To: design
Subject: Kick-off, wind ornament for sewing shops

Sewing and quilting shops keep asking us for a gift that moves. We want a folk whirligig: a wind-driven rotor and a little man who seems to be cranking it, on a table stand. It should look as if it came out of a sewing room. It will live on window sills, shelves and covered porches, driven by a breeze, a fan or a finger. It will meet damp air but not rain.

We expect to sell about 200 a year. It is a middle-priced craft gift: cost matters, but it must look handmade, and the volume will not carry much tooling.

What it has to do:

- Start turning, and find the wind from any heading, in a breeze of 3 m/s.
- Make the man bow once per turn of the rotor, through at least 30 degrees, so that it reads across a room.
- Stay standing, unfixed, in 7 m/s of wind from any side, and on a 10 degree slope.
- Stand on a sill 130 mm deep. The upper part may overhang.
- Stay under 600 mm high with the rotor turning, and swing all the way round inside a 650 mm circle.
- Weigh no more than 1.6 kg.
- Keep the rotor's arms and blades at least 5 mm from the frame, so that a slightly bent one doesn't catch.
- Come apart by hand, without tools, into no more than three pieces, none longer than 500 mm, for the carton.
- Let an owner take off a damaged rotor with ordinary hand tools.
- Run for 500 hours with nothing more than an occasional drop of oil.

Processes and suppliers are open. Please show how each target is met, and tell me plainly where the design is weak.

**Design reasoning**

**A loose stand in moving air**

The hardest demand is that nothing fixes the stand down. I want a rotor about 200 mm across, big enough to drive a figure. Its four blades show roughly 4 × 64 × 70 mm to the wind, or 0.018 m². At 10 m/s the thrust is about 0.5 × 1.2 × 10² × 0.018 × 1.1 = 1.2 N. I use that as the design load, since it is well above the 7 m/s asked. The shaft ends up 431 mm above the sill, so the rotor alone tries to tip the stand with 1.2 × 0.431 = 0.52 N·m.

Against that stands a cherry block, 114 × 114 × 95 mm. It weighs about 0.69 kg, half of the 1.37 kg total. The head balances almost on its pivot, which leaves the block's half-width, 57 mm, as the righting lever: 1.37 × 9.81 × 0.057 = 0.77 N·m. With drag on everything else added, I expect it to tip at 9 to 10 m/s. A block filling the whole 130 mm sill would bring the total to about 1.58 kg and gain only a metre or so per second. That spends nearly all the mass allowance and still doesn't make a garden ornament, so I keep the smaller block.

The sewing room goes into the column: six turned maple spools wound with real thread, on an oak plinth wrapped in cloth measuring tape. One turned post would be cheaper, but it would say nothing about sewing. A 6 mm brass rod runs up through the spools into the block and lines everything up. Even if the spools gave it no help, the wind load would bend it at the block's top with 1.2 × 336 = 403 N·mm, or 19 MPa, which is little for brass.

**Finding the wind**

A fixed head would work in one wind only, so the head turns on the rod and carries a tail. Seen from the side the rotor is at most 200 × 50 mm, about 135 mm ahead of the pivot. A 128 mm disc has 129 cm², centred 211 mm behind. Area times lever favours the tail by 27 to 13.5. A 90 mm disc would only break even.

The head must lift off by hand, which rules out a nut on top of the rod. A plain hole in the pine beam would go out of round as damp swells the wood. Instead an acetal liner is pressed into the beam from below, knurled to grip the pine. The rod steps down through a 90 degree cone to a 2.5 mm tip. The cone carries the head's 4 N, while rod and tip steady it at two places 13 mm apart. The liner is drilled with 0.2 mm of play on the rod and 0.1 mm on the tip, so the head tilts 0.7 degrees at most. Some of that play closes in pressing, and it must not all go, or the wind can't swing the head. Pressed samples must be gauged, and the bores opened if they bind. A 10 mm countersunk mouth guides the blunt tip in.

**Making him seem to do the work**

The rotor shaft is 3 mm stainless wire, cranked behind its rear bearing. The man's hand rides on the crank, his arm is the connecting rod and his torso rocks at the hip. A cam could push him instead, but 30 degrees at a shoulder 38 mm from the hip needs 20 mm of lift, plus a return spring that a 3 m/s breeze must wind up every turn. The linkage pushes and pulls without a spring.

Hip and shaft are 38.7 mm apart, and the arm is 33.9 mm between centres. An 11 mm throw gives a bow of about 37 degrees, where 8 mm would give only 27. The angle between arm and torso stays between 45 and 87 degrees, so they never come into line and jam.

Torso and arm rock on 4 mm stainless sleeves, never on a thread. The hip sleeve is 14.5 mm long in legs 14 mm thick, so its screw tightens on the sleeve and can't squeeze the fork onto the torso.

**Carrying and clamping the rotor**

Two ash arms, 160 × 18 × 9 mm, are half-lapped into a cross. An M3 nut in front and a 6 mm M3 standoff behind, each on a serrated washer, clamp it on the wire. At 200 N of clamp the two faces hold about 200 × 2 × 0.3 × 2.3 mm = 0.28 N·m, against an estimated 0.05 N·m from a stalled rotor at 10 m/s. The threads grip less, about 2 × 200 × 0.17 × 1.35 mm = 0.09 N·m. The washers press the ash at about 10 MPa, above the 8 or so it bears across the grain, so the clamp will slacken. Wider washers, and a cap recess to clear them, must be drawn before release.

The rotor weighs about 170 g and overhangs, which puts 1.9 N on the front bearing. A bare brass tab would offer only 0.8 mm of length. An acetal spacer with its nose pressed into the tab is 5 mm long, and it takes the rearward thrust too. A collar behind the rear tab stops forward travel and leaves 0.8 mm of end float.

**Two hundred a year**

Most of this suits a small wood shop. Beam and posts come from one planed pine strip, 38 × 17 mm, sawn to length and drilled in jigs. The block, cross arms and torso are routed. Plinth and spools are turned, as are the rod and the acetal pieces. Tabs, arm and latch are laser cut from 0.8 mm brass, and the tabs are then bent. The front tab's eye is reamed, because a laser-cut hole is too uncertain for the press fit.

Blades and tail are 0.5 mm galvanised steel. The tail is spun, with its rim curled so that no cut edge is bare. Each blade lies flat on its arm, then curls forward on a single 52 mm radius, with a rib that follows the curve. Fingers will spin these blades, and a bare 0.5 mm edge could cut them. So all four edges are folded forward in 3 mm hems before the blade is ribbed and curled, and the corners are filed smooth. The hems add 14 g to the rotor, which the balance and bearing sums include. The rib needs a forming tool, the one piece of tooling I regret at this volume. Turning the spools ourselves also costs labour.

I buy the thread, tape, collar, standoff, screws, nuts, washers and nails, and the cord and wall hook that go in the carton, though these two aren't in the parts list yet.

**Putting it together**

The rod is glued into the block, then the plinth and the wound spools go over it. The head starts with liner, latch, posts, bracket and tail on the beam. The tail is glued to one cheek of a slot, and a clinched nail crosses it through an oversize hole that the nail can find blind. The crank stops anything passing from the rear, so collar, rear tab, front tab with spacer, standoff and rotor all go on from the front. The tabs are screwed to the post tops and the collar is locked against a feeler. The man goes on last, his hand slipped over the crank, and the head drops onto the rod. The latch is drawn open, as it is for that drop, and is then turned into its groove.

**Against the memo**

- Starts and finds the wind at 3 m/s: to be tested before a fan.
- Bow: met, once a turn, about 37 degrees against 30.
- Stands in 7 m/s: met by calculation, with tipping expected at 9 to 10 m/s; to be confirmed by test. Broadside at 7 m/s, tail and rotor make about 0.3 N·m and the rest under 0.2, against 0.77.
- 10 degree slope: met. The centre of mass is about 175 mm up, so it tips near 18 degrees.
- Sill: met, 114 mm of 130.
- Height: met, 531 mm at the top of the sweep, under 600.
- Turning circle: met, 550 mm of 650, set by the tail's 275 mm reach.
- Mass: met, 1.37 kg of 1.6.
- Rotor clearance: met. The clinched nails behind the arms pass about 10 mm from the front post, and the blades about 20 mm. The tightest place is the hub, where the arms are clamped. With a plain nut behind the cross they would run only 3 mm from the front bearing's spacer; the 6 mm standoff opens that to 6.5 mm, against 5.
- Apart by hand: met, two pieces of three allowed, once the latch is turned aside. The head is 434 mm long and the stand 352 mm high, both under 500.
- Rotor removal: met. Two screws free the hub cap, and the front nut is under it.
- 500 hours: to be tested. The rear tab and the hand are the places to oil.
- Middle price: not costed. The rib tool and the spool turning must be priced.
- Damp air: not shown. The bare oak and maple need a finish, the blackened screws must become stainless, and the whole needs a damp trial.

The weak spots follow from these choices. A gust on an open porch can knock it over. A short cord, looped through a hole at the block's back edge and tied to a hook in the wall, keeps it from falling off, but only if the owner fits it. Without a latch, anyone lifting the ornament by its head would leave the stand behind. So a brass latch on the beam turns by finger into a groove in the tip. If it is left open, the ornament must be carried by the block, and when a gust topples it the cord saves the block but not the head. Both risks stay open: if the buyer won't take them, the block must be screwed down, since a bigger one gains too little, and the latch must close itself. The latch may drag, so the 3 m/s test must be run with it closed. A 1.5 mm gap shows above the top spool, where the head turns free.

design.py (build123d, millimetres) builds the pieces and their assembly, and ends with product, the parts list, where each made piece names the folder of its shop programs. Its other words: bodies: what moves as one, the first standing still; joins: how the copies of a body hold; joints: a tree, each at 0 in the pose drawn; lifts_off: kept on by its weight, or free to be pulled out; loops: pins that close a linkage; order: each copy with the way it comes from, and how far; show: about six seconds of the product at work; in_place: wound, tied or threaded where it sits; yearly: how many are made in a year; spec: the ratings, loads, sizes and flows of such a product.

FILE: design.py
from math import atan2, cos, degrees, radians, sin, tan

from build123d import *


# Stand
BASE_W, BASE_H, BASE_R, BASE_EDGE = 114, 95, 10, 1.5
CHANNEL_W, CHANNEL_H = 54, 8.5  # two crossing channels leave the four feet
CORD_HOLE, CORD_AT = 5, 49.5  # a cord to the wall loops through this hole and the channel below it
PLINTH_D, PLINTH_H, PLINTH_EDGE = 84, 26.5, 1
BAND_W, BAND_T, BAND_Z, BAND_WRAP = 16, 0.5, 6, 358  # a length of cloth measuring tape
BAND_R = PLINTH_D / 2 + 0.05  # inside, with room for glue
SEAM_ANGLE, TACK_AT = 91, (BAND_WRAP + 360) / 2  # the tack's head covers both ends of the tape, at the back
TICK_PITCH, TICK_FIRST, TICK_COUNT = 12.7, 12, 20  # inches and half inches
TICK_LENGTHS, TICK_W, TICK_DEPTH = (13, 8), 1, 0.35  # V grooves
SPIKE_D, SPIKE_SEAT, SPIKE_BORE = 6, 45, 6.1  # rod through the spools
TIP_D, TIP_PROUD, TIP_HOLE, POINT_D, POINT_L = 2.5, 6, 3.3, 1.2, 4  # the tip stands above the beam and ends in a blunt point
LINER_D, LINER_L, LINER_MOUTH, LINER_CHAMFER = 12, 15, 10, 0.5  # the head turns in a liner with a countersunk mouth
LINER_PLAY, TIP_PLAY = 0.2, 0.1  # on rod and tip, as drilled; the bores close when the liner is pressed in
CONE_DEPTH = 11  # the head rides on the 90 degree cone between rod and tip
CONE_L = (SPIKE_D - TIP_D) / 2
GROOVE_D, GROOVE_PLAY = 1.4, 0.4  # a latch on the beam turns into the tip's groove and holds the head down
LATCH_AT, LATCH_W, LATCH_SLOT, LATCH_GRIP = 13, 5, 2, 12  # pivot to tip, width, slot, and pivot to the finger's end
LATCH_OPEN = 40  # drawn open, as it is when the head drops on; 0 is closed
PRESS = 0.1  # interference of the acetal spacer and liner; the liner is knurled as well, to grip the pine
PIN_HOLE, PIN_PILOT = 1.3, 1  # for 1.2 mm nails
SPOOLS = {  # flange diameter, height, rim, barrel diameter, diameter over the thread
    "small": (25, 31.5, 2, 21, 23),
    "medium": (30, 36, 2.5, 25, 28),
    "large": (35, 44, 3, 28, 31.5),
}
SPOOL_EDGE, BARE_BARREL = 0.8, 4  # the lowest spool is not wound to its top
STACK = ("small", "small", "medium", "large", "small", "small")
SPOOL_Z = [BASE_H + PLINTH_H + sum(SPOOLS[s][1] for s in STACK[:k]) for k in range(len(STACK) + 1)]
BEAM_Z = SPOOL_Z[-1] + 1.5  # clear of the top spool
SPIKE_Z = BASE_H - SPIKE_SEAT

# Frame: x runs from the spike toward the tail, z from the beam's underside
STRIP_W, STRIP_T, EASE = 38, 17, 1  # one planed strip gives beam and posts
BEAM_FRONT, BEAM_REAR, REAR_POST_X, POST_TOP = -73, 182, 54, 94
FRONT_POST_X, REAR_POST_H = BEAM_FRONT - STRIP_T / 2, POST_TOP - STRIP_T
SPIKE_L, ROD_L = BEAM_Z + STRIP_T + TIP_PROUD - SPIKE_Z, BEAM_Z + CONE_DEPTH - SPIKE_Z
FRONT_SCREW_Y = (-9.5, 9.5)  # into the beam's end
REAR_SCREW_Y = (-7.5, 7.5)  # from below
BRACKET_T, BRACKET_H, BRACKET_FROM, BRACKET_TO = 14, 19, -28, 48
BRACKET_X = REAR_POST_X + STRIP_T / 2
BRACKET_SCREWS = ((-2, 9), (13, 13))  # y, height above the beam
POST_SCREW, SMALL_SCREW, TAB_SCREW = (3, 35), (2.5, 25), (2.2, 13)  # diameter, length
PILOT = {POST_SCREW: 2, SMALL_SCREW: 1.6, TAB_SCREW: 1.4}
SCREW_PLAY, PILOT_RUN = 0.2, 1  # clearance over a screw, pilot past its tip

# Bearing tabs and crankshaft
SHEET_T, BEND_R, TAB_W, TAB_H, TAB_R, TAB_LIP, TAB_HOLE_H = 0.8, 0.8, 15, 14.5, 6, 5, 8
TAB_SCREW_Y = (-4, 4)  # either side of the shaft, into the post tops
WIRE_D, WIRE_HOLE, WIRE_R, SHAFT_Z = 3, 3.3, 5, POST_TOP + TAB_HOLE_H
THROW, CRANK_BEND, CRANK_END, WIRE_CHAMFER = 11, 60, 100, 0.4  # the crank's web
SPACER_D, SPACER_L, SPACER_BORE = 14, 3.5, 3.3  # the bore as drilled; it closes when the nose is pressed in
NOSE_D, NOSE_L, NOSE_CHAMFER = 5, 1.5, 0.3  # the spacer's nose is pressed into the front tab's reamed eye, and bushes it under the rotor's weight
COLLAR_D, COLLAR_L, COLLAR_ROOM, SET_SCREW_L = 8, 5, 1, 3  # a stock collar behind the rear tab stops forward travel
COLLAR_PLAY, SPACER_PLAY = 0.6, 0.2  # the end float
TAB_X, COLLAR_X = BEAM_FRONT - STRIP_T - SHEET_T, BRACKET_X + SHEET_T + COLLAR_PLAY
CRANK_X = COLLAR_X + COLLAR_L + COLLAR_ROOM
CRANK_WEB = (THROW - 2 * WIRE_R * (1 - cos(radians(CRANK_BEND)))) / sin(radians(CRANK_BEND))

# Rotor
CROSS_L, CROSS_W, CROSS_T = 160, 18, 9
LAP_W, HUB_HOLE = CROSS_W + 0.2, WIRE_D + 0.1  # half-lap and the shaft's seat
NUT_T, WASHER_T, THREAD_L, THREAD_OUT = 2.4, 0.5, 19.6, 0.7  # an M3 nut and a standoff, on serrated washers, clamp the cross on the threaded wire
STANDOFF_L = 6  # keeps the arms clear of the spacer
HUB_X = TAB_X - SPACER_L - SPACER_PLAY - STANDOFF_L - WASHER_T  # rear face of the cross
SHAFT_X = HUB_X - CROSS_T - WASHER_T - NUT_T - THREAD_OUT  # front end of the wire
TIN_T, BLADE_FROM, BLADE_TO, BLADE_COUNT = 0.5, 16, CROSS_L / 2, 4
CURL_R, CURL, BLADE_CORNER = 52, 87, 2
RIB_AT, RIB_W, RIB_H, RIB_R = 37, 7, 1.7, 2
RIM_W, RIM_RAMP, RIM_H = 4, 2, 1
HEM_W = 3  # all four edges are folded forward, so that no cut edge is bare
BLADE_NAILS = (27, 60)
CAP_D, CAP_T, CAP_EDGE, CAP_DISH_D, CAP_DISH = 30, 7, 1.5, 24, 1.5
CAP_RECESS_D, CAP_RECESS = 7, 4  # over the front nut
PETAL_FROM, PETAL_TO, PETAL_BALL, PETAL_DEPTH = 5.5, 10, 4, 0.4
PETAL_Z = CAP_T - CAP_DISH - PETAL_DEPTH + PETAL_BALL / 2
PETAL_ANGLES = [a for a in range(0, 360, 30) if a % 180]
CAP_SCREWS, CAP_ANGLE = (-8, 8), 45  # on the lap's diagonal; the cap comes off to reach the nut
BLADE_PILOTS = [(side * r, 0) for side in (-1, 1) for r in BLADE_NAILS]
CAP_PILOTS = [(r * cos(radians(CAP_ANGLE)), r * sin(radians(CAP_ANGLE))) for r in CAP_SCREWS]

# Tail
TAIL_D, TAIL_DEPTH, TAIL_R, TAIL_X, TAIL_Z = 128, 3, 2, 211, -17.5
TAIL_RISE, BEAD_R, BEAD_CURL = TAIL_DEPTH - TIN_T, TAIL_DEPTH / 2, 250  # the rim is curled under, so that no cut edge is bare
TAIL_RINGS = ((0, TAIL_RISE), (33, TAIL_RISE), (40, 0), (55.5, 0), (58.5, TAIL_RISE), (TAIL_D / 2 - BEAD_R, TAIL_RISE))
TAIL_SLOT_X, TAIL_SLOT_W = 149, 3.4  # the tail is glued to one cheek of the slot
TAIL_NAIL_X, TAIL_NAIL_HOLE, TAIL_PILOT = 164, 4, 1.9  # a wide hole, which the nail finds blind
TAIL_HOLE_AT = (TAIL_NAIL_X - TAIL_X, STRIP_T / 2 - TAIL_Z)

# The man
LEGS_W, LEGS_T, LEGS_H, LEGS_Y, LEGS_RISE = 21, 14, 75, 35, 2
LEGS_X, LEGS_Z = BRACKET_X + BRACKET_T, STRIP_T + LEGS_RISE
FORK_W, FORK_DEPTH, HIP_H, LEGS_SCREW_H = 5.5, 18.5, 66.5, 13
FOOT_L, FOOT_H, FOOT_T, FOOT_TOE, FOOT_NAIL, FOOT_PILOT = 28, 9, 3, 15, 6, 8
SLEEVE_D, SLEEVE_BORE, SLEEVE_SEAT, SLEEVE_HOLE = 4, 3.2, 4.1, 4.3  # torso and arm rock on plain sleeves, which M3 screws clamp
ARM_WASHER_T, ARM_PLAY = 0.8, 0.6
HIP_PROUD = 0.5  # the hip's sleeve stands proud of the legs, so that its screw can't squeeze the fork
TORSO_T, TORSO_R, SHOULDER = 5, 1.2, (5, 38)  # from the hip: toward his back, and up
TORSO_OUTLINE = (
    (-14, 3), (-5, -7), (6, -7), (13, 1), (12, 42), (3, 48),  # seat and back
    (5, 57), (5, 73), (-15, 73), (-16, 60), (-19, 55), (-16.5, 53.5),  # cap and nose
    (-17, 48), (-15, 45), (-11, 43), (-14, 39),  # chin and chest
)
ARM_W, ARM_CLIP, HAND_D, WRIST = 11, 3, 12, 5
HIP_SLEEVE_L, SHOULDER_SLEEVE_L = LEGS_T + HIP_PROUD, TORSO_T + ARM_WASHER_T + SHEET_T + ARM_PLAY

HEADING, ROTOR_ANGLE, LEAN, CRANK_ANGLE = -40, 21, 35, 187
TORSO_X = LEGS_X + (LEGS_T - TORSO_T) / 2
ARM_X = TORSO_X + TORSO_T + ARM_WASHER_T
HIP_AT = Vector(TORSO_X, LEGS_Y, LEGS_Z + HIP_H)
SHOULDER_AT = HIP_AT + Vector(ARM_X - TORSO_X, *SHOULDER).rotate(Axis.X, LEAN)
HAND_AT = Vector(ARM_X, 0, SHAFT_Z) + Vector(0, THROW, 0).rotate(Axis.X, CRANK_ANGLE)
ARM_L = (HAND_AT - SHOULDER_AT).length

ON_FLOOR = (Align.CENTER, Align.CENTER, Align.MIN)
HANGING = (Align.CENTER, Align.CENTER, Align.MAX)


def facing(at, way):
    return Plane(at, z_dir=way).location


def screw_seat(screw, depth):
    """Size of a wood screw's countersunk clearance hole."""
    return dict(radius=(screw[0] + SCREW_PLAY) / 2, counter_sink_radius=screw[0], depth=depth, counter_sink_angle=90)


def pilot(screw, grip):
    """Size of the pilot hole for a wood screw that has passed through grip."""
    return dict(radius=PILOT[screw] / 2, depth=screw[1] - grip + PILOT_RUN)


def make_base():
    with BuildPart() as base:
        with BuildSketch():
            RectangleRounded(BASE_W, BASE_W, BASE_R)
        extrude(amount=BASE_H)
        fillet(base.edges().group_by(Axis.Z)[-1], BASE_EDGE)
        Box(BASE_W, CHANNEL_W, CHANNEL_H, align=ON_FLOOR, mode=Mode.SUBTRACT)
        Box(CHANNEL_W, BASE_W, CHANNEL_H, align=ON_FLOOR, mode=Mode.SUBTRACT)
        with Locations((0, 0, BASE_H)):
            Hole(SPIKE_BORE / 2, SPIKE_SEAT)
        with Locations((0, CORD_AT, BASE_H)):
            Hole(CORD_HOLE / 2)
    return base.part


def make_plinth():
    with BuildPart() as plinth:
        Cylinder(PLINTH_D / 2, PLINTH_H, align=ON_FLOOR)
        chamfer(plinth.edges().filter_by(GeomType.CIRCLE), PLINTH_EDGE)
        Hole(SPIKE_BORE / 2)
    return plinth.part


def spool_outline(size):
    """Radius and height, from the lower face to the upper; the flanges slope at 45 degrees."""
    flange, height, rim, barrel, _ = SPOOLS[size]
    half = [(flange / 2, 0), (flange / 2, rim), (barrel / 2, rim + (flange - barrel) / 2)]
    return half + [(r, height - z) for r, z in reversed(half)]


def make_spool(size):
    with BuildPart() as spool:
        with BuildSketch(Plane.XZ) as half:
            Polygon((0, 0), *spool_outline(size), (0, SPOOLS[size][1]), align=None)
            fillet(half.vertices().group_by(Axis.X)[-1], SPOOL_EDGE)
        revolve(axis=Axis.Z)
        Hole(SPIKE_BORE / 2)
    return spool.part


def make_thread(size, bare=0):
    low, high = spool_outline(size)[2:4]
    r = SPOOLS[size][4] / 2
    layer = r - low[0]
    top = [(r, high[1] - bare - layer), (low[0], high[1] - bare)] if bare else [(r, high[1] + layer), high]
    with BuildPart() as thread:
        with BuildSketch(Plane.XZ):
            Polygon(low, (r, low[1] - layer), *top, align=None)
        revolve(axis=Axis.Z)
    return thread.part


def make_spike():
    beam_top = SPIKE_L - TIP_PROUD
    low, high = beam_top - GROOVE_PLAY, beam_top + SHEET_T + GROOVE_PLAY
    with BuildPart() as spike:
        with BuildSketch(Plane.XZ):
            Polygon(
                (0, 0), (SPIKE_D / 2, 0), (SPIKE_D / 2, ROD_L), (TIP_D / 2, ROD_L + CONE_L),
                (TIP_D / 2, low), (GROOVE_D / 2, low), (GROOVE_D / 2, high), (TIP_D / 2, high),
                (TIP_D / 2, SPIKE_L - POINT_L), (POINT_D / 2, SPIKE_L), (0, SPIKE_L), align=None)
        revolve(axis=Axis.Z)
    return spike.part


def make_liner():
    """Mouth up."""
    with BuildPart() as liner:
        Cylinder((LINER_D + PRESS) / 2, LINER_L, align=ON_FLOOR)
        chamfer(liner.edges().sort_by(Axis.Z)[0], LINER_CHAMFER)
        seat = CONE_DEPTH - LINER_PLAY / 2
        with Locations((0, 0, LINER_L)):
            CounterSinkHole((SPIKE_D + LINER_PLAY) / 2, LINER_MOUTH / 2, seat, 90)
        with Locations((0, 0, LINER_L - seat)):
            CounterSinkHole((TIP_D + TIP_PLAY) / 2, (SPIKE_D + LINER_PLAY) / 2, LINER_L, 90)
    return liner.part


def make_beam():
    with BuildPart() as beam:
        with BuildSketch(Plane.YZ.offset(BEAM_FRONT)):
            RectangleRounded(STRIP_W, STRIP_T, EASE, align=(Align.CENTER, Align.MIN))
        extrude(amount=BEAM_REAR - BEAM_FRONT)
        with Locations((TAIL_SLOT_X, 0, 0)):
            Box(BEAM_REAR - TAIL_SLOT_X, TAIL_SLOT_W, STRIP_T, align=(Align.MIN, Align.CENTER, Align.MIN), mode=Mode.SUBTRACT)
        Hole(TIP_HOLE / 2)
        Hole(LINER_D / 2, LINER_L)
        with Locations((0, LATCH_AT, STRIP_T)):
            Hole(**pilot(TAB_SCREW, SHEET_T))
        with Locations(facing((TAIL_NAIL_X, 0, STRIP_T / 2), (0, 1, 0))):
            Hole(TAIL_PILOT / 2)
        with Locations(*[facing((BEAM_FRONT, y, STRIP_T / 2), (-1, 0, 0)) for y in FRONT_SCREW_Y]):
            Hole(**pilot(POST_SCREW, STRIP_T))
        with Locations(*[facing((REAR_POST_X, y, 0), (0, 0, -1)) for y in REAR_SCREW_Y]):
            CounterSinkHole(**screw_seat(POST_SCREW, STRIP_T))
    return beam.part


def make_latch():
    """Its pivot at the origin, its slot at +x and open toward +y; the other end is for a finger."""
    with BuildPart() as latch:
        with BuildSketch():
            with Locations((-LATCH_GRIP, 0)):
                RectangleRounded(LATCH_GRIP + LATCH_AT + LATCH_W / 2, LATCH_W, EASE, align=(Align.MIN, Align.CENTER))
            with Locations((LATCH_AT, 0)):
                Circle(LATCH_SLOT / 2, mode=Mode.SUBTRACT)
                Rectangle(LATCH_SLOT, LATCH_W, align=(Align.CENTER, Align.MIN), mode=Mode.SUBTRACT)
        extrude(amount=SHEET_T)
        Hole((TAB_SCREW[0] + SCREW_PLAY) / 2)
    return latch.part


def make_front_post():
    with BuildPart() as post:
        with BuildSketch():
            RectangleRounded(STRIP_T, STRIP_W, EASE)
        extrude(amount=POST_TOP)
        with Locations(*[(0, y, POST_TOP) for y in TAB_SCREW_Y]):
            Hole(**pilot(TAB_SCREW, SHEET_T))
        with Locations(*[facing((-STRIP_T / 2, y, STRIP_T / 2), (-1, 0, 0)) for y in FRONT_SCREW_Y]):
            CounterSinkHole(**screw_seat(POST_SCREW, STRIP_T))
    return post.part


def make_rear_post():
    with BuildPart() as post:
        with BuildSketch():
            RectangleRounded(STRIP_T, STRIP_W, EASE)
        extrude(amount=REAR_POST_H)
        with Locations(*[(0, y, REAR_POST_H) for y in TAB_SCREW_Y]):
            Hole(**pilot(TAB_SCREW, SHEET_T))
        with Locations(*[facing((0, y, 0), (0, 0, -1)) for y in REAR_SCREW_Y]):
            Hole(**pilot(POST_SCREW, STRIP_T))
        with Locations(*[facing((STRIP_T / 2, y, z), (1, 0, 0)) for y, z in BRACKET_SCREWS]):
            Hole(**pilot(SMALL_SCREW, BRACKET_T))
    return post.part


def make_bracket():
    with BuildPart() as bracket:
        with BuildSketch(Plane.XZ.offset(-BRACKET_TO)):
            RectangleRounded(BRACKET_T, BRACKET_H, EASE, align=Align.MIN)
        extrude(amount=BRACKET_TO - BRACKET_FROM)
        with Locations(*[facing((BRACKET_T, y, z), (1, 0, 0)) for y, z in BRACKET_SCREWS]):
            CounterSinkHole(**screw_seat(SMALL_SCREW, BRACKET_T))
        with Locations(facing((BRACKET_T, LEGS_Y, LEGS_RISE + LEGS_SCREW_H), (1, 0, 0))):
            Hole(**pilot(SMALL_SCREW, LEGS_T))
    return bracket.part


def make_tab(bore, lip=0):
    """Lies on a post's top with its eye at -x; a lip folds down over the post's other face."""
    eye, end = -STRIP_T / 2 - SHEET_T, STRIP_T / 2 + BEND_R + SHEET_T
    with BuildPart() as tab:
        with BuildSketch(Plane.XZ) as side:
            foot = [(end - SHEET_T, 0), (end - SHEET_T, -lip), (end, -lip), (end, SHEET_T)] if lip else [(STRIP_T / 2, 0), (STRIP_T / 2, SHEET_T)]
            Polygon((eye, 0), *foot, (eye + SHEET_T, SHEET_T), (eye + SHEET_T, TAB_H), (eye, TAB_H), align=None)
            for corner, radius in [((eye, 0), BEND_R + SHEET_T), ((eye + SHEET_T, SHEET_T), BEND_R)] + ([(foot[0], BEND_R), (foot[3], BEND_R + SHEET_T)] if lip else []):
                fillet(side.vertices().sort_by_distance(corner)[0], radius)
        extrude(amount=TAB_W / 2, both=True)
        fillet(tab.edges().filter_by(Axis.X).group_by(Axis.Z)[-1], TAB_R)
        with Locations(facing((eye, 0, TAB_HOLE_H), (-1, 0, 0))):
            Hole(bore / 2)
        with Locations(*[(0, y, 0) for y in TAB_SCREW_Y]):
            Hole((TAB_SCREW[0] + SCREW_PLAY) / 2)
    return tab.part


def make_crankshaft():
    """Along x with its crank toward +y."""
    with BuildPart() as shaft:
        with BuildLine():
            Line((SHAFT_X, 0), (CRANK_X, 0))
            first = JernArc((CRANK_X, 0), (1, 0), WIRE_R, CRANK_BEND)
            web = PolarLine(first @ 1, CRANK_WEB, CRANK_BEND)
            second = JernArc(web @ 1, web % 1, WIRE_R, -CRANK_BEND)
            Line(second @ 1, (CRANK_END, THROW))
        with BuildSketch(Plane.YZ.offset(SHAFT_X)):
            Circle(WIRE_D / 2)
        sweep()
        chamfer(shaft.faces().filter_by(GeomType.PLANE).edges(), WIRE_CHAMFER)
    return shaft.part


def make_spacer():
    with BuildPart() as spacer:
        Cylinder(SPACER_D / 2, SPACER_L, align=ON_FLOOR)
        Cylinder((NOSE_D + PRESS) / 2, SPACER_L + NOSE_L, align=ON_FLOOR)
        chamfer(spacer.edges().sort_by(Axis.Z)[-1], NOSE_CHAMFER)
        Hole(SPACER_BORE / 2)
    return spacer.part


def make_cross_arm():
    """Along x, lapped from above; the second arm is the same, turned over."""
    with BuildPart() as arm:
        Box(CROSS_L, CROSS_W, CROSS_T, align=ON_FLOOR)
        with Locations((0, 0, CROSS_T)):
            Box(LAP_W, CROSS_W, CROSS_T / 2, align=HANGING, mode=Mode.SUBTRACT)
        Hole(HUB_HOLE / 2)
        with Locations(*BLADE_PILOTS):
            Hole(PIN_PILOT / 2)
        with Locations(*CAP_PILOTS):
            Hole(PILOT[TAB_SCREW] / 2)
    return arm.part


def blade_section(layers):
    """Where the curl begins; a single layer is doubled only by the hems at its two ends."""
    rib = (RIB_AT - RIB_W / 2, 0), (RIB_AT, RIB_H), (RIB_AT + RIB_W / 2, 0)
    rim = (BLADE_TO - RIM_W - RIM_RAMP, 0), (BLADE_TO - RIM_W, RIM_H), (BLADE_TO, RIM_H)
    with BuildSketch(Plane.XZ.offset(CROSS_W / 2)) as section:
        with BuildLine():
            FilletPolyline((BLADE_FROM, 0), *rib, *rim, radius=RIB_R)
            offset(amount=layers * TIN_T, side=Side.LEFT)
        make_face()
        if layers == 1:
            with Locations((BLADE_FROM, 0), (BLADE_TO - HEM_W, RIM_H)):
                Rectangle(HEM_W, 2 * TIN_T, align=Align.MIN)
    return section.sketch


def make_blade_sheet():
    """Radial along x, its root flat on z = 0, curling toward -y and +z, with a hem all round."""
    single, double = blade_section(1), blade_section(2)
    curl = Axis((0, -CROSS_W / 2, CURL_R), (-1, 0, 0))
    hem = degrees(HEM_W / CURL_R)
    root_hem = Pos(0, CROSS_W - HEM_W, 0) * double
    tip_hem = double.rotate(curl, CURL - hem)
    with BuildPart() as sheet:
        extrude(single, amount=CROSS_W - HEM_W, dir=(0, 1, 0))
        extrude(root_hem, amount=HEM_W, dir=(0, 1, 0))
        revolve(single, curl, CURL - hem)
        revolve(tip_hem, curl, hem)
    return sheet.part


def make_blade():
    with BuildPart() as blade:
        add(make_blade_sheet())
        tip = blade.faces().filter_by(GeomType.PLANE).sort_by(Axis.Z)[-1]
        sides = tip.edges().sort_by(Axis.X)
        fillet([sides[0], sides[-1]], BLADE_CORNER)
        with Locations(*[(r, 0) for r in BLADE_NAILS]):
            Hole(PIN_HOLE / 2, 2 * TIN_T)
    return blade.part

def make_cap():
    with BuildPart() as cap:
        Cylinder(CAP_D / 2, CAP_T, align=ON_FLOOR)
        fillet(cap.edges().sort_by(Axis.Z)[-1], CAP_EDGE)
        with Locations((0, 0, CAP_T)):
            Hole(CAP_DISH_D / 2, CAP_DISH)
        Hole(CAP_RECESS_D / 2, CAP_RECESS)
        with BuildPart(mode=Mode.PRIVATE) as petal:
            with BuildSketch():
                SlotCenterPoint(((PETAL_FROM + PETAL_TO) / 2, 0), (PETAL_TO, 0), PETAL_BALL)
                split(bisect_by=Plane.XZ)
            revolve(axis=Axis.X)
        with Locations(*[Location((0, 0, PETAL_Z), (0, 0, a)) for a in PETAL_ANGLES]):
            add(petal.part, mode=Mode.SUBTRACT)
        with Locations(*[(x, 0) for x in CAP_SCREWS]):
            Hole((TAB_SCREW[0] + SCREW_PLAY) / 2)
    return cap.part


def tail_line():
    """The lid's underside, from its middle to the end of the curl."""
    with BuildLine() as line:
        FilletPolyline(*TAIL_RINGS, radius=TAIL_R)
        JernArc(TAIL_RINGS[-1], (1, 0), BEAD_R - TIN_T, -BEAD_CURL)
    return line.wire()


def make_tail():
    line = tail_line()
    with BuildPart() as tail:
        with BuildSketch(Plane.XZ):
            with BuildLine():
                add(line)
                offset(amount=TIN_T, side=Side.LEFT)
            make_face()
        revolve(axis=Axis.Z)
        with Locations(TAIL_HOLE_AT):
            Hole(TAIL_NAIL_HOLE / 2)
    return tail.part


def make_legs():
    with BuildPart() as legs:
        with BuildSketch():
            RectangleRounded(LEGS_T, LEGS_W, EASE, align=(Align.MIN, Align.CENTER))
        extrude(amount=LEGS_H)
        with Locations((LEGS_T / 2, 0, LEGS_H)):
            Box(FORK_W, LEGS_W, FORK_DEPTH, align=HANGING, mode=Mode.SUBTRACT)
        with Locations(facing((LEGS_T, 0, HIP_H), (1, 0, 0))):
            Hole(SLEEVE_SEAT / 2)
        with Locations(facing((LEGS_T, 0, LEGS_SCREW_H), (1, 0, 0))):
            CounterSinkHole(**screw_seat(SMALL_SCREW, LEGS_T))
        with Locations(facing((LEGS_T, LEGS_W / 2 - FOOT_NAIL, FOOT_H / 2), (1, 0, 0))):
            Hole(PIN_PILOT / 2, FOOT_PILOT)
    return legs.part


def make_foot():
    """The heel at x = 0, the toe toward -x."""
    with BuildPart() as foot:
        with BuildSketch():
            toe = FOOT_H / 2 * tan(radians(FOOT_TOE))
            Polygon((0, -FOOT_H / 2), (0, FOOT_H / 2), (-FOOT_L - toe, FOOT_H / 2), (-FOOT_L + toe, -FOOT_H / 2), align=None)
        extrude(amount=FOOT_T)
        with Locations((-FOOT_NAIL, 0)):
            Hole(PIN_HOLE / 2)
    return foot.part


def make_torso():
    with BuildPart() as torso:
        with BuildSketch() as figure:
            Polygon(*TORSO_OUTLINE, align=None)
            fillet(figure.vertices(), TORSO_R)
        extrude(amount=TORSO_T)
        Hole(SLEEVE_HOLE / 2)
        with Locations(SHOULDER):
            Hole(SLEEVE_SEAT / 2)
    return torso.part

def make_arm():
    """The shoulder at the origin, the hand along x."""
    with BuildPart() as arm:
        with BuildSketch() as strip:
            with Locations((-ARM_W / 2, 0)):
                Rectangle(ARM_W / 2 + ARM_L - WRIST, ARM_W, align=(Align.MIN, Align.CENTER))
            chamfer(strip.vertices().group_by(Axis.X)[0], ARM_CLIP)
            with Locations((ARM_L, 0)):
                Circle(HAND_D / 2)
        extrude(amount=SHEET_T)
        Hole(SLEEVE_HOLE / 2)
        with Locations((ARM_L, 0)):
            Hole(WIRE_HOLE / 2)
    return arm.part


def make_sleeve(length):
    with BuildPart() as sleeve:
        Cylinder(SLEEVE_D / 2, length, align=ON_FLOOR)
        Hole(SLEEVE_BORE / 2)
    return sleeve.part


# Bought parts


def make_band():
    with BuildPart() as band:
        with BuildSketch(Plane.XZ):
            with Locations((BAND_R, 0)):
                Rectangle(BAND_T, BAND_W, align=(Align.MIN, Align.CENTER))
        revolve(axis=Axis.Z, revolution_arc=BAND_WRAP)
        for k in range(TICK_COUNT):
            with BuildSketch(Rot(Z=degrees((TICK_FIRST + k * TICK_PITCH) / BAND_R)) * Pos(BAND_R + BAND_T, 0, -max(TICK_LENGTHS) / 2)):
                Polygon((-TICK_DEPTH, 0), (0, -TICK_W / 2), (0, TICK_W / 2), align=None)
            extrude(amount=TICK_LENGTHS[k % 2], mode=Mode.SUBTRACT)
    return band.part


def make_wood_screw(d, length):
    with BuildPart() as screw:
        with BuildSketch(Plane.XZ):
            Polygon((0, 0), (0, -length), (0.1, -length), (d / 2, 1.2 * d - length), (d / 2, -d / 2), (d, 0), align=None)
        revolve(axis=Axis.Z)
        with Locations(Rot(Z=0), Rot(Z=90)):
            Box(d, d / 5, d / 3, align=HANGING, mode=Mode.SUBTRACT)
    return screw.part


def make_pan_screw(d, length, head, high, point=0):
    with BuildPart() as screw:
        Cylinder(head / 2, high, align=ON_FLOOR)
        fillet(screw.edges().sort_by(Axis.Z)[-1], head / 5)
        Cylinder(d / 2, length, align=HANGING)
        if point:
            chamfer(screw.edges().sort_by(Axis.Z)[0], point)
        with Locations(Location((0, 0, high)), Location((0, 0, high), 90)):
            Box(head / 2, d / 5, high / 2, align=HANGING, mode=Mode.SUBTRACT)
    return screw.part


def make_nut(insert=0):
    """M3; a lock nut's nylon insert stands on top."""
    with BuildPart() as nut:
        with BuildSketch():
            RegularPolygon(5.5 / 2, 6, major_radius=False)
        extrude(amount=NUT_T)
        Cylinder(2.6, NUT_T + insert, align=ON_FLOOR)
        Hole(1.5)
    return nut.part


def make_standoff():
    """Hexagonal, tapped M3 right through."""
    with BuildPart() as standoff:
        with BuildSketch():
            RegularPolygon(5.5 / 2, 6, major_radius=False)
        extrude(amount=STANDOFF_L)
        Hole(1.5)
    return standoff.part


def make_washer(bore, outside, thickness):
    with BuildPart() as washer:
        Cylinder(outside / 2, thickness, align=ON_FLOOR)
        Hole(bore / 2)
    return washer.part


def make_collar():
    """Tapped M3 toward +y."""
    with BuildPart() as collar:
        Cylinder(COLLAR_D / 2, COLLAR_L, align=ON_FLOOR)
        Hole(HUB_HOLE / 2)
        with Locations(facing((0, COLLAR_D / 2, COLLAR_L / 2), (0, 1, 0))):
            Hole(1.5, COLLAR_D / 2)
    return collar.part


def make_set_screw():
    with BuildPart() as screw:
        Cylinder(1.5, SET_SCREW_L, align=HANGING)
        chamfer(screw.edges().sort_by(Axis.Z)[0], 0.35)
        with BuildSketch():
            RegularPolygon(0.75, 6, major_radius=False)
        extrude(amount=-1.2, mode=Mode.SUBTRACT)
    return screw.part


def make_clinched_nail(d, length, head, grip):
    """Its head lies on z = 0 and counts in its length; the point that passes through grip is bent toward +x."""
    top = 0.45 * d
    with BuildPart() as nail:
        with BuildLine(Plane.XZ):
            FilletPolyline((0, 0), (0, -grip), (length - top - grip, -grip), radius=d)
        with BuildSketch():
            Circle(d / 2)
        sweep()
        Cylinder(head / 2, top, align=ON_FLOOR)
    return nail.part


def make_round_nail(d, length, head, high):
    """Its rounded head lies on z = 0; the length is that under the head."""
    with BuildPart() as nail:
        Cylinder(head / 2, high, align=ON_FLOOR)
        fillet(nail.edges().sort_by(Axis.Z)[-1], 0.9 * high)
        Cylinder(d / 2, length, align=HANGING)
        chamfer(nail.edges().sort_by(Axis.Z)[0], 0.45 * d)
    return nail.part


if __name__ == "__main__":
    head = Location((0, 0, BEAM_Z), HEADING)
    rotor = head * Pos(HUB_X, 0, SHAFT_Z) * Rot(X=ROTOR_ANGLE) * Plane((0, 0, 0), (0, 1, 0), (-1, 0, 0)).location
    blades = [rotor * Location((0, 0, CROSS_T), 360 / BLADE_COUNT * k) for k in range(BLADE_COUNT)]
    hub_faces = [rotor * Rot(X=180), rotor * Pos(0, 0, CROSS_T)]
    cap = rotor * Location((0, 0, CROSS_T), CAP_ANGLE)
    across = Plane.YZ.location
    reach = HAND_AT - SHOULDER_AT
    hip = head * Pos(HIP_AT) * across
    shoulder = head * Pos(SHOULDER_AT) * across
    legs = head * Pos(LEGS_X, LEGS_Y, LEGS_Z)
    foot = legs * Pos(LEGS_T, LEGS_W / 2, FOOT_H / 2) * across
    band = Location((0, 0, BASE_H + BAND_Z + BAND_W / 2), SEAM_ANGLE)
    spools = [Pos(0, 0, z) for z in SPOOL_Z]
    small_spool, small_thread, blade = make_spool("small"), make_thread("small"), make_blade()
    post_screw, small_screw = make_wood_screw(*POST_SCREW), make_wood_screw(*SMALL_SCREW)
    cross_arm, hub_washer, hub_nut, lock_nut = make_cross_arm(), make_washer(3.2, 6, WASHER_T), make_nut(), make_nut(insert=1.6)
    pan_screw = make_pan_screw(*TAB_SCREW, 4.2, 1.8, point=0.9)
    blade_nail = make_clinched_nail(1.2, 15, 2.8, TIN_T + CROSS_T)
    assembly = Compound(children=[
        Location() * make_base(),  # Base-1
        Pos(0, 0, SPIKE_Z) * make_spike(),  # Spike-1
        Pos(0, 0, BASE_H) * make_plinth(),  # Plinth-1
        band * make_band(),  # Band-1
        band * Rot(Z=TACK_AT) * facing((BAND_R + BAND_T, 0, 0), (1, 0, 0)) * make_round_nail(1.2, 8, 10, 0.8),  # Tack-1
        *[at * small_spool for at, size in zip(spools, STACK) if size == "small"],  # Small spool
        spools[2] * make_spool("medium"),  # Medium spool-1
        spools[3] * make_spool("large"),  # Large spool-1
        spools[0] * make_thread("small", BARE_BARREL),  # Mid blue thread-1
        *[spools[k] * small_thread for k in (1, 4)],  # Navy thread
        spools[2] * make_thread("medium"),  # Red thread-1
        spools[3] * make_thread("large"),  # Pale blue thread-1
        spools[5] * small_thread,  # Light blue thread-1
        head * make_beam(),  # Beam-1
        head * facing((0, 0, LINER_L), (0, 0, -1)) * make_liner(),  # Liner-1
        head * Location((0, LATCH_AT, STRIP_T), -90 - LATCH_OPEN) * make_latch(),  # Latch-1
        head * Pos(FRONT_POST_X, 0, 0) * make_front_post(),  # Front post-1
        head * Pos(REAR_POST_X, 0, STRIP_T) * make_rear_post(),  # Rear post-1
        *[head * facing((BEAM_FRONT - STRIP_T, y, STRIP_T / 2), (-1, 0, 0)) * post_screw for y in FRONT_SCREW_Y],  # Post screw
        *[head * facing((REAR_POST_X, y, 0), (0, 0, -1)) * post_screw for y in REAR_SCREW_Y],  # Post screw
        head * Pos(BRACKET_X, 0, STRIP_T) * make_bracket(),  # Bracket-1
        *[head * facing((LEGS_X, y, STRIP_T + z), (1, 0, 0)) * small_screw for y, z in BRACKET_SCREWS],  # Small screw
        head * Location((TAIL_X, TAIL_SLOT_W / 2, TAIL_Z), (90, 0, 0)) * make_tail(),  # Tail-1
        head * Location((TAIL_NAIL_X, STRIP_W / 2, STRIP_T / 2), (-90, 0, 0)) * make_clinched_nail(2.2, 45, 5.2, STRIP_W),  # Tail nail-1
        head * Pos(FRONT_POST_X, 0, POST_TOP) * make_tab(NOSE_D, TAB_LIP),  # Front tab-1
        head * Location((REAR_POST_X, 0, POST_TOP), 180) * make_tab(WIRE_HOLE),  # Rear tab-1
        *[head * Pos(x, y, POST_TOP + SHEET_T) * pan_screw for x in (FRONT_POST_X, REAR_POST_X) for y in TAB_SCREW_Y],  # Tab screw
        head * Pos(0, LATCH_AT, STRIP_T + SHEET_T) * pan_screw,  # Tab screw-5
        head * Location((0, 0, SHAFT_Z), (CRANK_ANGLE, 0, 0)) * make_crankshaft(),  # Crankshaft-1
        head * Pos(COLLAR_X, 0, SHAFT_Z) * across * make_collar(),  # Collar-1
        head * Pos(COLLAR_X + COLLAR_L / 2, 0, SHAFT_Z + WIRE_D / 2 + SET_SCREW_L) * make_set_screw(),  # Set screw-1
        head * Pos(TAB_X - SPACER_L, 0, SHAFT_Z) * across * make_spacer(),  # Spacer-1
        rotor * cross_arm,  # Cross arm-1
        rotor * Location((0, 0, CROSS_T), 90) * Rot(X=180) * cross_arm,  # Cross arm-2
        *[at * hub_washer for at in hub_faces],  # Hub washer
        hub_faces[0] * Pos(0, 0, WASHER_T) * make_standoff(),  # Standoff-1
        hub_faces[1] * Pos(0, 0, WASHER_T) * hub_nut,  # Hub nut-1
        *[at * blade for at in blades],  # Blade
        *[at * Pos(r, 0, TIN_T) * blade_nail for at in blades for r in BLADE_NAILS],  # Blade nail
        cap * make_cap(),  # Cap-1
        *[cap * Pos(x, 0, CAP_T - CAP_DISH) * pan_screw for x in CAP_SCREWS],  # Cap screw
        legs * make_legs(),  # Legs-1
        legs * facing((LEGS_T, 0, LEGS_SCREW_H), (1, 0, 0)) * small_screw,  # Small screw-3
        foot * make_foot(),  # Foot-1
        foot * Pos(-FOOT_NAIL, 0, FOOT_T) * make_round_nail(1.2, 10, 2.4, 0.9),  # Brass nail-1
        hip * Rot(Z=LEAN) * make_torso(),  # Torso-1
        legs * Pos(0, 0, HIP_H) * across * make_sleeve(HIP_SLEEVE_L),  # Hip sleeve-1
        legs * Pos(HIP_SLEEVE_L, 0, HIP_H) * across * make_pan_screw(3, 20, 5.6, 2.4),  # Hip screw-1
        legs * facing((0, 0, HIP_H), (-1, 0, 0)) * lock_nut,  # Lock nut-1
        shoulder * Rot(Z=degrees(atan2(reach.Z, reach.Y))) * make_arm(),  # Arm-1
        shoulder * Pos(0, 0, -ARM_WASHER_T) * make_washer(4.3, 9, ARM_WASHER_T),  # Arm washer-1
        shoulder * Pos(0, 0, -ARM_WASHER_T - TORSO_T) * make_sleeve(SHOULDER_SLEEVE_L),  # Shoulder sleeve-1
        shoulder * Pos(0, 0, SHEET_T + ARM_PLAY) * make_pan_screw(3, 12, 5.6, 2.4),  # Shoulder screw-1
        shoulder * facing((0, 0, -ARM_WASHER_T - TORSO_T), (0, 0, -1)) * lock_nut,  # Lock nut-2
    ])


def on_head(x, y, z):
    return list(Vector(x, y, z + BEAM_Z).rotate(Axis.Z, HEADING))


def copies(name, first, last):
    return [f"{name}-{k}" for k in range(first, last + 1)]


def put(names, way, travel):
    return {"put": names if isinstance(names, list) else [names], "from": way, "travel": travel}


def made(folder, material, finish):
    return {"folder": folder, "material": material, "finish": finish}


def m3(male, start, end):
    return {"male": male, "d": 3, "pitch": 0.5, "from": start, "to": end}


def clinched(size, finish):
    return {"bought": f"nail {size}, galvanised steel, clinched", "material": "mild steel wire", "finish": finish, "set": True}


BLUE, RED = "#74c3e6 paint", "#c41e24 paint"
UP, DOWN = [0, 0, 1], [0, 0, -1]
REAR, FRONT, SIDE = (list(Vector(1, 0, 0).rotate(Axis.Z, HEADING + a)) for a in (0, 180, 90))
THREADS = {"Mid blue thread": "#4f7db5", "Navy thread": "#16182c", "Red thread": "#c8203a", "Pale blue thread": "#ccd9ee", "Light blue thread": "#a9c9dd"}
WOUND = list(zip(
    ["Small spool-1", "Small spool-2", "Medium spool-1", "Large spool-1", "Small spool-3", "Small spool-4"],
    ["Mid blue thread-1", "Navy thread-1", "Red thread-1", "Pale blue thread-1", "Navy thread-2", "Light blue thread-1"],
))

product = {
    "name": "Whirligig with a cranking man",
    "yearly": 200,
    "pieces": {
        "Base": made("base", "cherry", "#b0601c varnish"),
        "Spike": made("spike", "brass C360", "brass"),
        "Plinth": made("plinth", "oak", "oak"),
        "Small spool": made("small_spool", "maple", "maple"),
        "Medium spool": made("medium_spool", "maple", "maple"),
        "Large spool": made("large_spool", "maple", "maple"),
        "Beam": made("beam", "pine", BLUE),
        "Liner": made("liner", "acetal (POM)", "white plastic"),
        "Latch": made("latch", "brass C260", "brass"),
        "Front post": made("front_post", "pine", BLUE),
        "Rear post": made("rear_post", "pine", BLUE),
        "Bracket": made("bracket", "pine", BLUE),
        "Tail": made("tail", "galvanised steel DX51D", RED),
        "Front tab": made("front_tab", "brass C260", BLUE),
        "Rear tab": made("rear_tab", "brass C260", "dark grey paint"),
        "Crankshaft": {**made("crankshaft", "stainless steel 304", "blackened steel"), "threads": [m3(True, [SHAFT_X, 0, 0], [SHAFT_X + THREAD_L, 0, 0])]},
        "Spacer": made("spacer", "acetal (POM)", "#1f4f9e plastic"),
        "Cross arm": made("cross_arm", "ash", RED),
        "Blade": made("blade", "galvanised steel DX51D", RED),
        "Cap": made("cap", "acetal (POM)", "white plastic"),
        "Legs": made("legs", "ash", "black paint"),
        "Foot": made("foot", "ash", "#e3bcb8 paint"),
        "Torso": made("torso", "ash", RED),
        "Arm": made("arm", "brass C260", RED),
        "Hip sleeve": made("hip_sleeve", "stainless steel 304", "stainless steel"),
        "Shoulder sleeve": made("shoulder_sleeve", "stainless steel 304", "stainless steel"),
        "Band": {"bought": "cloth measuring tape, 16 wide, in inches", "material": "fabric", "finish": "#dba377 fabric", "grams": 2},
        **{name: {"bought": "cotton sewing thread", "material": "cotton", "finish": f"{colour} fabric", "grams": 2} for name, colour in THREADS.items()},
        "Tack": {"bought": "thumb tack nail 1.2 x 8, flat head 10", "material": "brass", "finish": "yellow paint"},
        "Collar": {
            "bought": "shaft collar 3 x 8 x 5, tapped M3", "material": "stainless steel A2", "finish": "stainless steel",
            "threads": [m3(False, [0, COLLAR_D / 2, COLLAR_L / 2], [0, WIRE_D / 2, COLLAR_L / 2])],
        },
        "Set screw": {"bought": "ISO4026 M3x3"},
        "Hub washer": {"bought": "serrated lock washer DIN 6798 A, 3.2 x 6", "material": "spring steel", "finish": "zinc steel"},
        "Hub nut": {"bought": "ISO4032 M3"},
        "Standoff": {
            "bought": "threaded standoff M3 x 6, hexagonal 5.5, tapped through", "material": "steel", "finish": "zinc steel",
            "threads": [m3(False, [0, 0, 0], [0, 0, STANDOFF_L])],
        },
        "Arm washer": {"bought": "NYLON M4"},
        "Post screw": {"bought": "WOOD 3x35", "material": "steel", "finish": BLUE},
        "Small screw": {"bought": "WOOD 2.5x25", "finish": "blackened steel"},
        "Tab screw": {"bought": "TAPPING 2.2x13"},
        "Cap screw": {"bought": "TAPPING 2.2x13", "finish": "blackened steel"},
        "Hip screw": {"bought": "ISO7045 M3x20", "finish": "blackened steel"},
        "Shoulder screw": {"bought": "ISO7045 M3x12"},
        "Lock nut": {"bought": "ISO10511 M3"},
        "Tail nail": clinched("2.2 x 45, flat head 5.2", "dark grey paint"),
        "Blade nail": clinched("1.2 x 15, flat head 2.8", "#5e1416 paint"),
        "Brass nail": {"bought": "brass nail 1.2 x 10, round head 2.4", "material": "brass", "finish": "brass"},
    },
    "bodies": {
        "stand": ["Base-1"],
        "head": [
            "Beam-1", "Liner-1", "Latch-1", "Front post-1", "Rear post-1", "Bracket-1", "Tail-1", "Tail nail-1", "Front tab-1", "Spacer-1", "Rear tab-1",
            "Legs-1", "Foot-1", "Brass nail-1", "Hip sleeve-1", "Hip screw-1", "Lock nut-1",
            *copies("Post screw", 1, 4), *copies("Small screw", 1, 3), *copies("Tab screw", 1, 5),
        ],
        "rotor": [
            "Crankshaft-1", "Collar-1", "Set screw-1", "Cap-1", *copies("Cross arm", 1, 2), *copies("Hub washer", 1, 2), "Hub nut-1", "Standoff-1",
            *copies("Blade", 1, 4), *copies("Blade nail", 1, 8), *copies("Cap screw", 1, 2),
        ],
        "torso": ["Torso-1", "Shoulder sleeve-1", "Shoulder screw-1", "Arm washer-1", "Lock nut-2"],
        "arm": ["Arm-1"],
    },

    "joins": [
        ["Spike-1", "Base-1", "glue"],
        ["Plinth-1", "Base-1", "glue"],
        ["Band-1", "Plinth-1", "glue"],
        *[[spool, "Spike-1", "glue"] for spool, _ in WOUND],
        *[[thread, spool, "linked"] for spool, thread in WOUND],
        ["Front post-1", "Beam-1", "glue"],
        ["Rear post-1", "Beam-1", "glue"],
        ["Bracket-1", "Rear post-1", "glue"],
        ["Legs-1", "Bracket-1", "glue"],
        ["Foot-1", "Legs-1", "glue"],
        ["Tail-1", "Beam-1", "glue"],
        ["Liner-1", "Beam-1", "press"],
        ["Spacer-1", "Front tab-1", "press"],
        ["Cross arm-2", "Cross arm-1", "glue"],
        ["Shoulder sleeve-1", "Torso-1", "glue"],
    ],
    "joints": [
        {"name": "swing", "type": "hinge", "on": "stand", "moves": "head", "at": on_head(0, 0, 0), "axis": UP, "lifts_off": True},
        {"name": "spin", "type": "hinge", "on": "head", "moves": "rotor", "at": on_head(0, 0, SHAFT_Z), "axis": REAR},
        {"name": "hip", "type": "hinge", "on": "head", "moves": "torso", "at": on_head(*HIP_AT), "axis": REAR, "range": [-34, 3]},
        {"name": "shoulder", "type": "hinge", "on": "torso", "moves": "arm", "at": on_head(*SHOULDER_AT), "axis": REAR, "range": [-3, 40]},
    ],
    "loops": [{"between": ["arm", "rotor"], "at": on_head(*HAND_AT), "axis": REAR}],
    "order": [
        {"put": ["Base-1"]},
        put("Spike-1", UP, 60),
        put("Plinth-1", UP, 270),
        {"put": ["Band-1"], "in_place": "wound"},
        put("Tack-1", list(Vector(1, 0, 0).rotate(Axis.Z, SEAM_ANGLE + TACK_AT)), 20),
        *[step for spool, thread in WOUND for step in (
            {"group": f"wound {spool}", "steps": [{"put": [spool]}, {"put": [thread], "in_place": "wound"}]},
            put(f"@wound {spool}", UP, 240),
        )],
        {"group": "head", "steps": [
            {"put": ["Beam-1"]},
            put("Liner-1", DOWN, 20),
            put("Latch-1", UP, 20),
            put("Tab screw-5", UP, 30),
            put("Front post-1", FRONT, 30),
            put(copies("Post screw", 1, 2), FRONT, 50),
            put("Rear post-1", UP, 30),
            put(copies("Post screw", 3, 4), DOWN, 50),
            put("Bracket-1", UP, 90),
            put(copies("Small screw", 1, 2), REAR, 30),
            put("Tail-1", REAR, 60),
            put("Tail nail-1", SIDE, 50),
            {"group": "drive", "steps": [
                {"put": ["Crankshaft-1"]},
                put("Collar-1", FRONT, 190),
                put("Rear tab-1", FRONT, 190),
                {"group": "front bearing", "steps": [{"put": ["Front tab-1"]}, put("Spacer-1", FRONT, 10)]},
                put("@front bearing", FRONT, 50),
                put("Standoff-1", FRONT, 25),
                put("Hub washer-1", FRONT, 25),
                {"group": "rotor", "steps": [
                    {"put": ["Cross arm-1"]},
                    put("Cross arm-2", FRONT, 20),
                    put(copies("Blade", 1, 4), FRONT, 20),
                    put(copies("Blade nail", 1, 8), FRONT, 20),
                ]},
                put("@rotor", FRONT, 40),
                put("Hub washer-2", FRONT, 10),
                put("Hub nut-1", FRONT, 10),
                put("Cap-1", FRONT, 70),
                put(copies("Cap screw", 1, 2), FRONT, 20),
            ]},
            put("@drive", UP, 110),
            put(copies("Tab screw", 1, 4), UP, 30),
            put("Set screw-1", UP, 10),  # with a feeler between collar and tab
            {"group": "man", "steps": [
                {"put": ["Legs-1"]},
                put("Foot-1", REAR, 10),
                put("Brass nail-1", REAR, 20),
                put("Torso-1", UP, 30),
                put("Hip sleeve-1", REAR, 20),
                put("Hip screw-1", REAR, 30),
                put("Lock nut-1", FRONT, 15),
                put("Shoulder sleeve-1", REAR, 10),
                put("Arm washer-1", REAR, 10),
                put("Arm-1", REAR, 10),
                put("Shoulder screw-1", REAR, 20),
                put("Lock nut-2", FRONT, 15),
            ]},
            put("@man", REAR, 35),
            put("Small screw-3", REAR, 30),
        ]},
        put("@head", UP, 40),
    ],
    "spec": {
        "size": [None, None, 508],
        "loads": [{"on": "Cap-1", "newtons": 1.2, "way": REAR}],  # the rotor's thrust at nearly 10 m/s, about where the loose stand tips
    },
    "show": [
        {"move": {"swing": 30, "spin": 360}, "seconds": 1.5},
        {"move": {"spin": 1440}, "seconds": 3, "steady": True},
        {"move": {"swing": 0, "spin": 1800}, "seconds": 1.5},
    ],
}
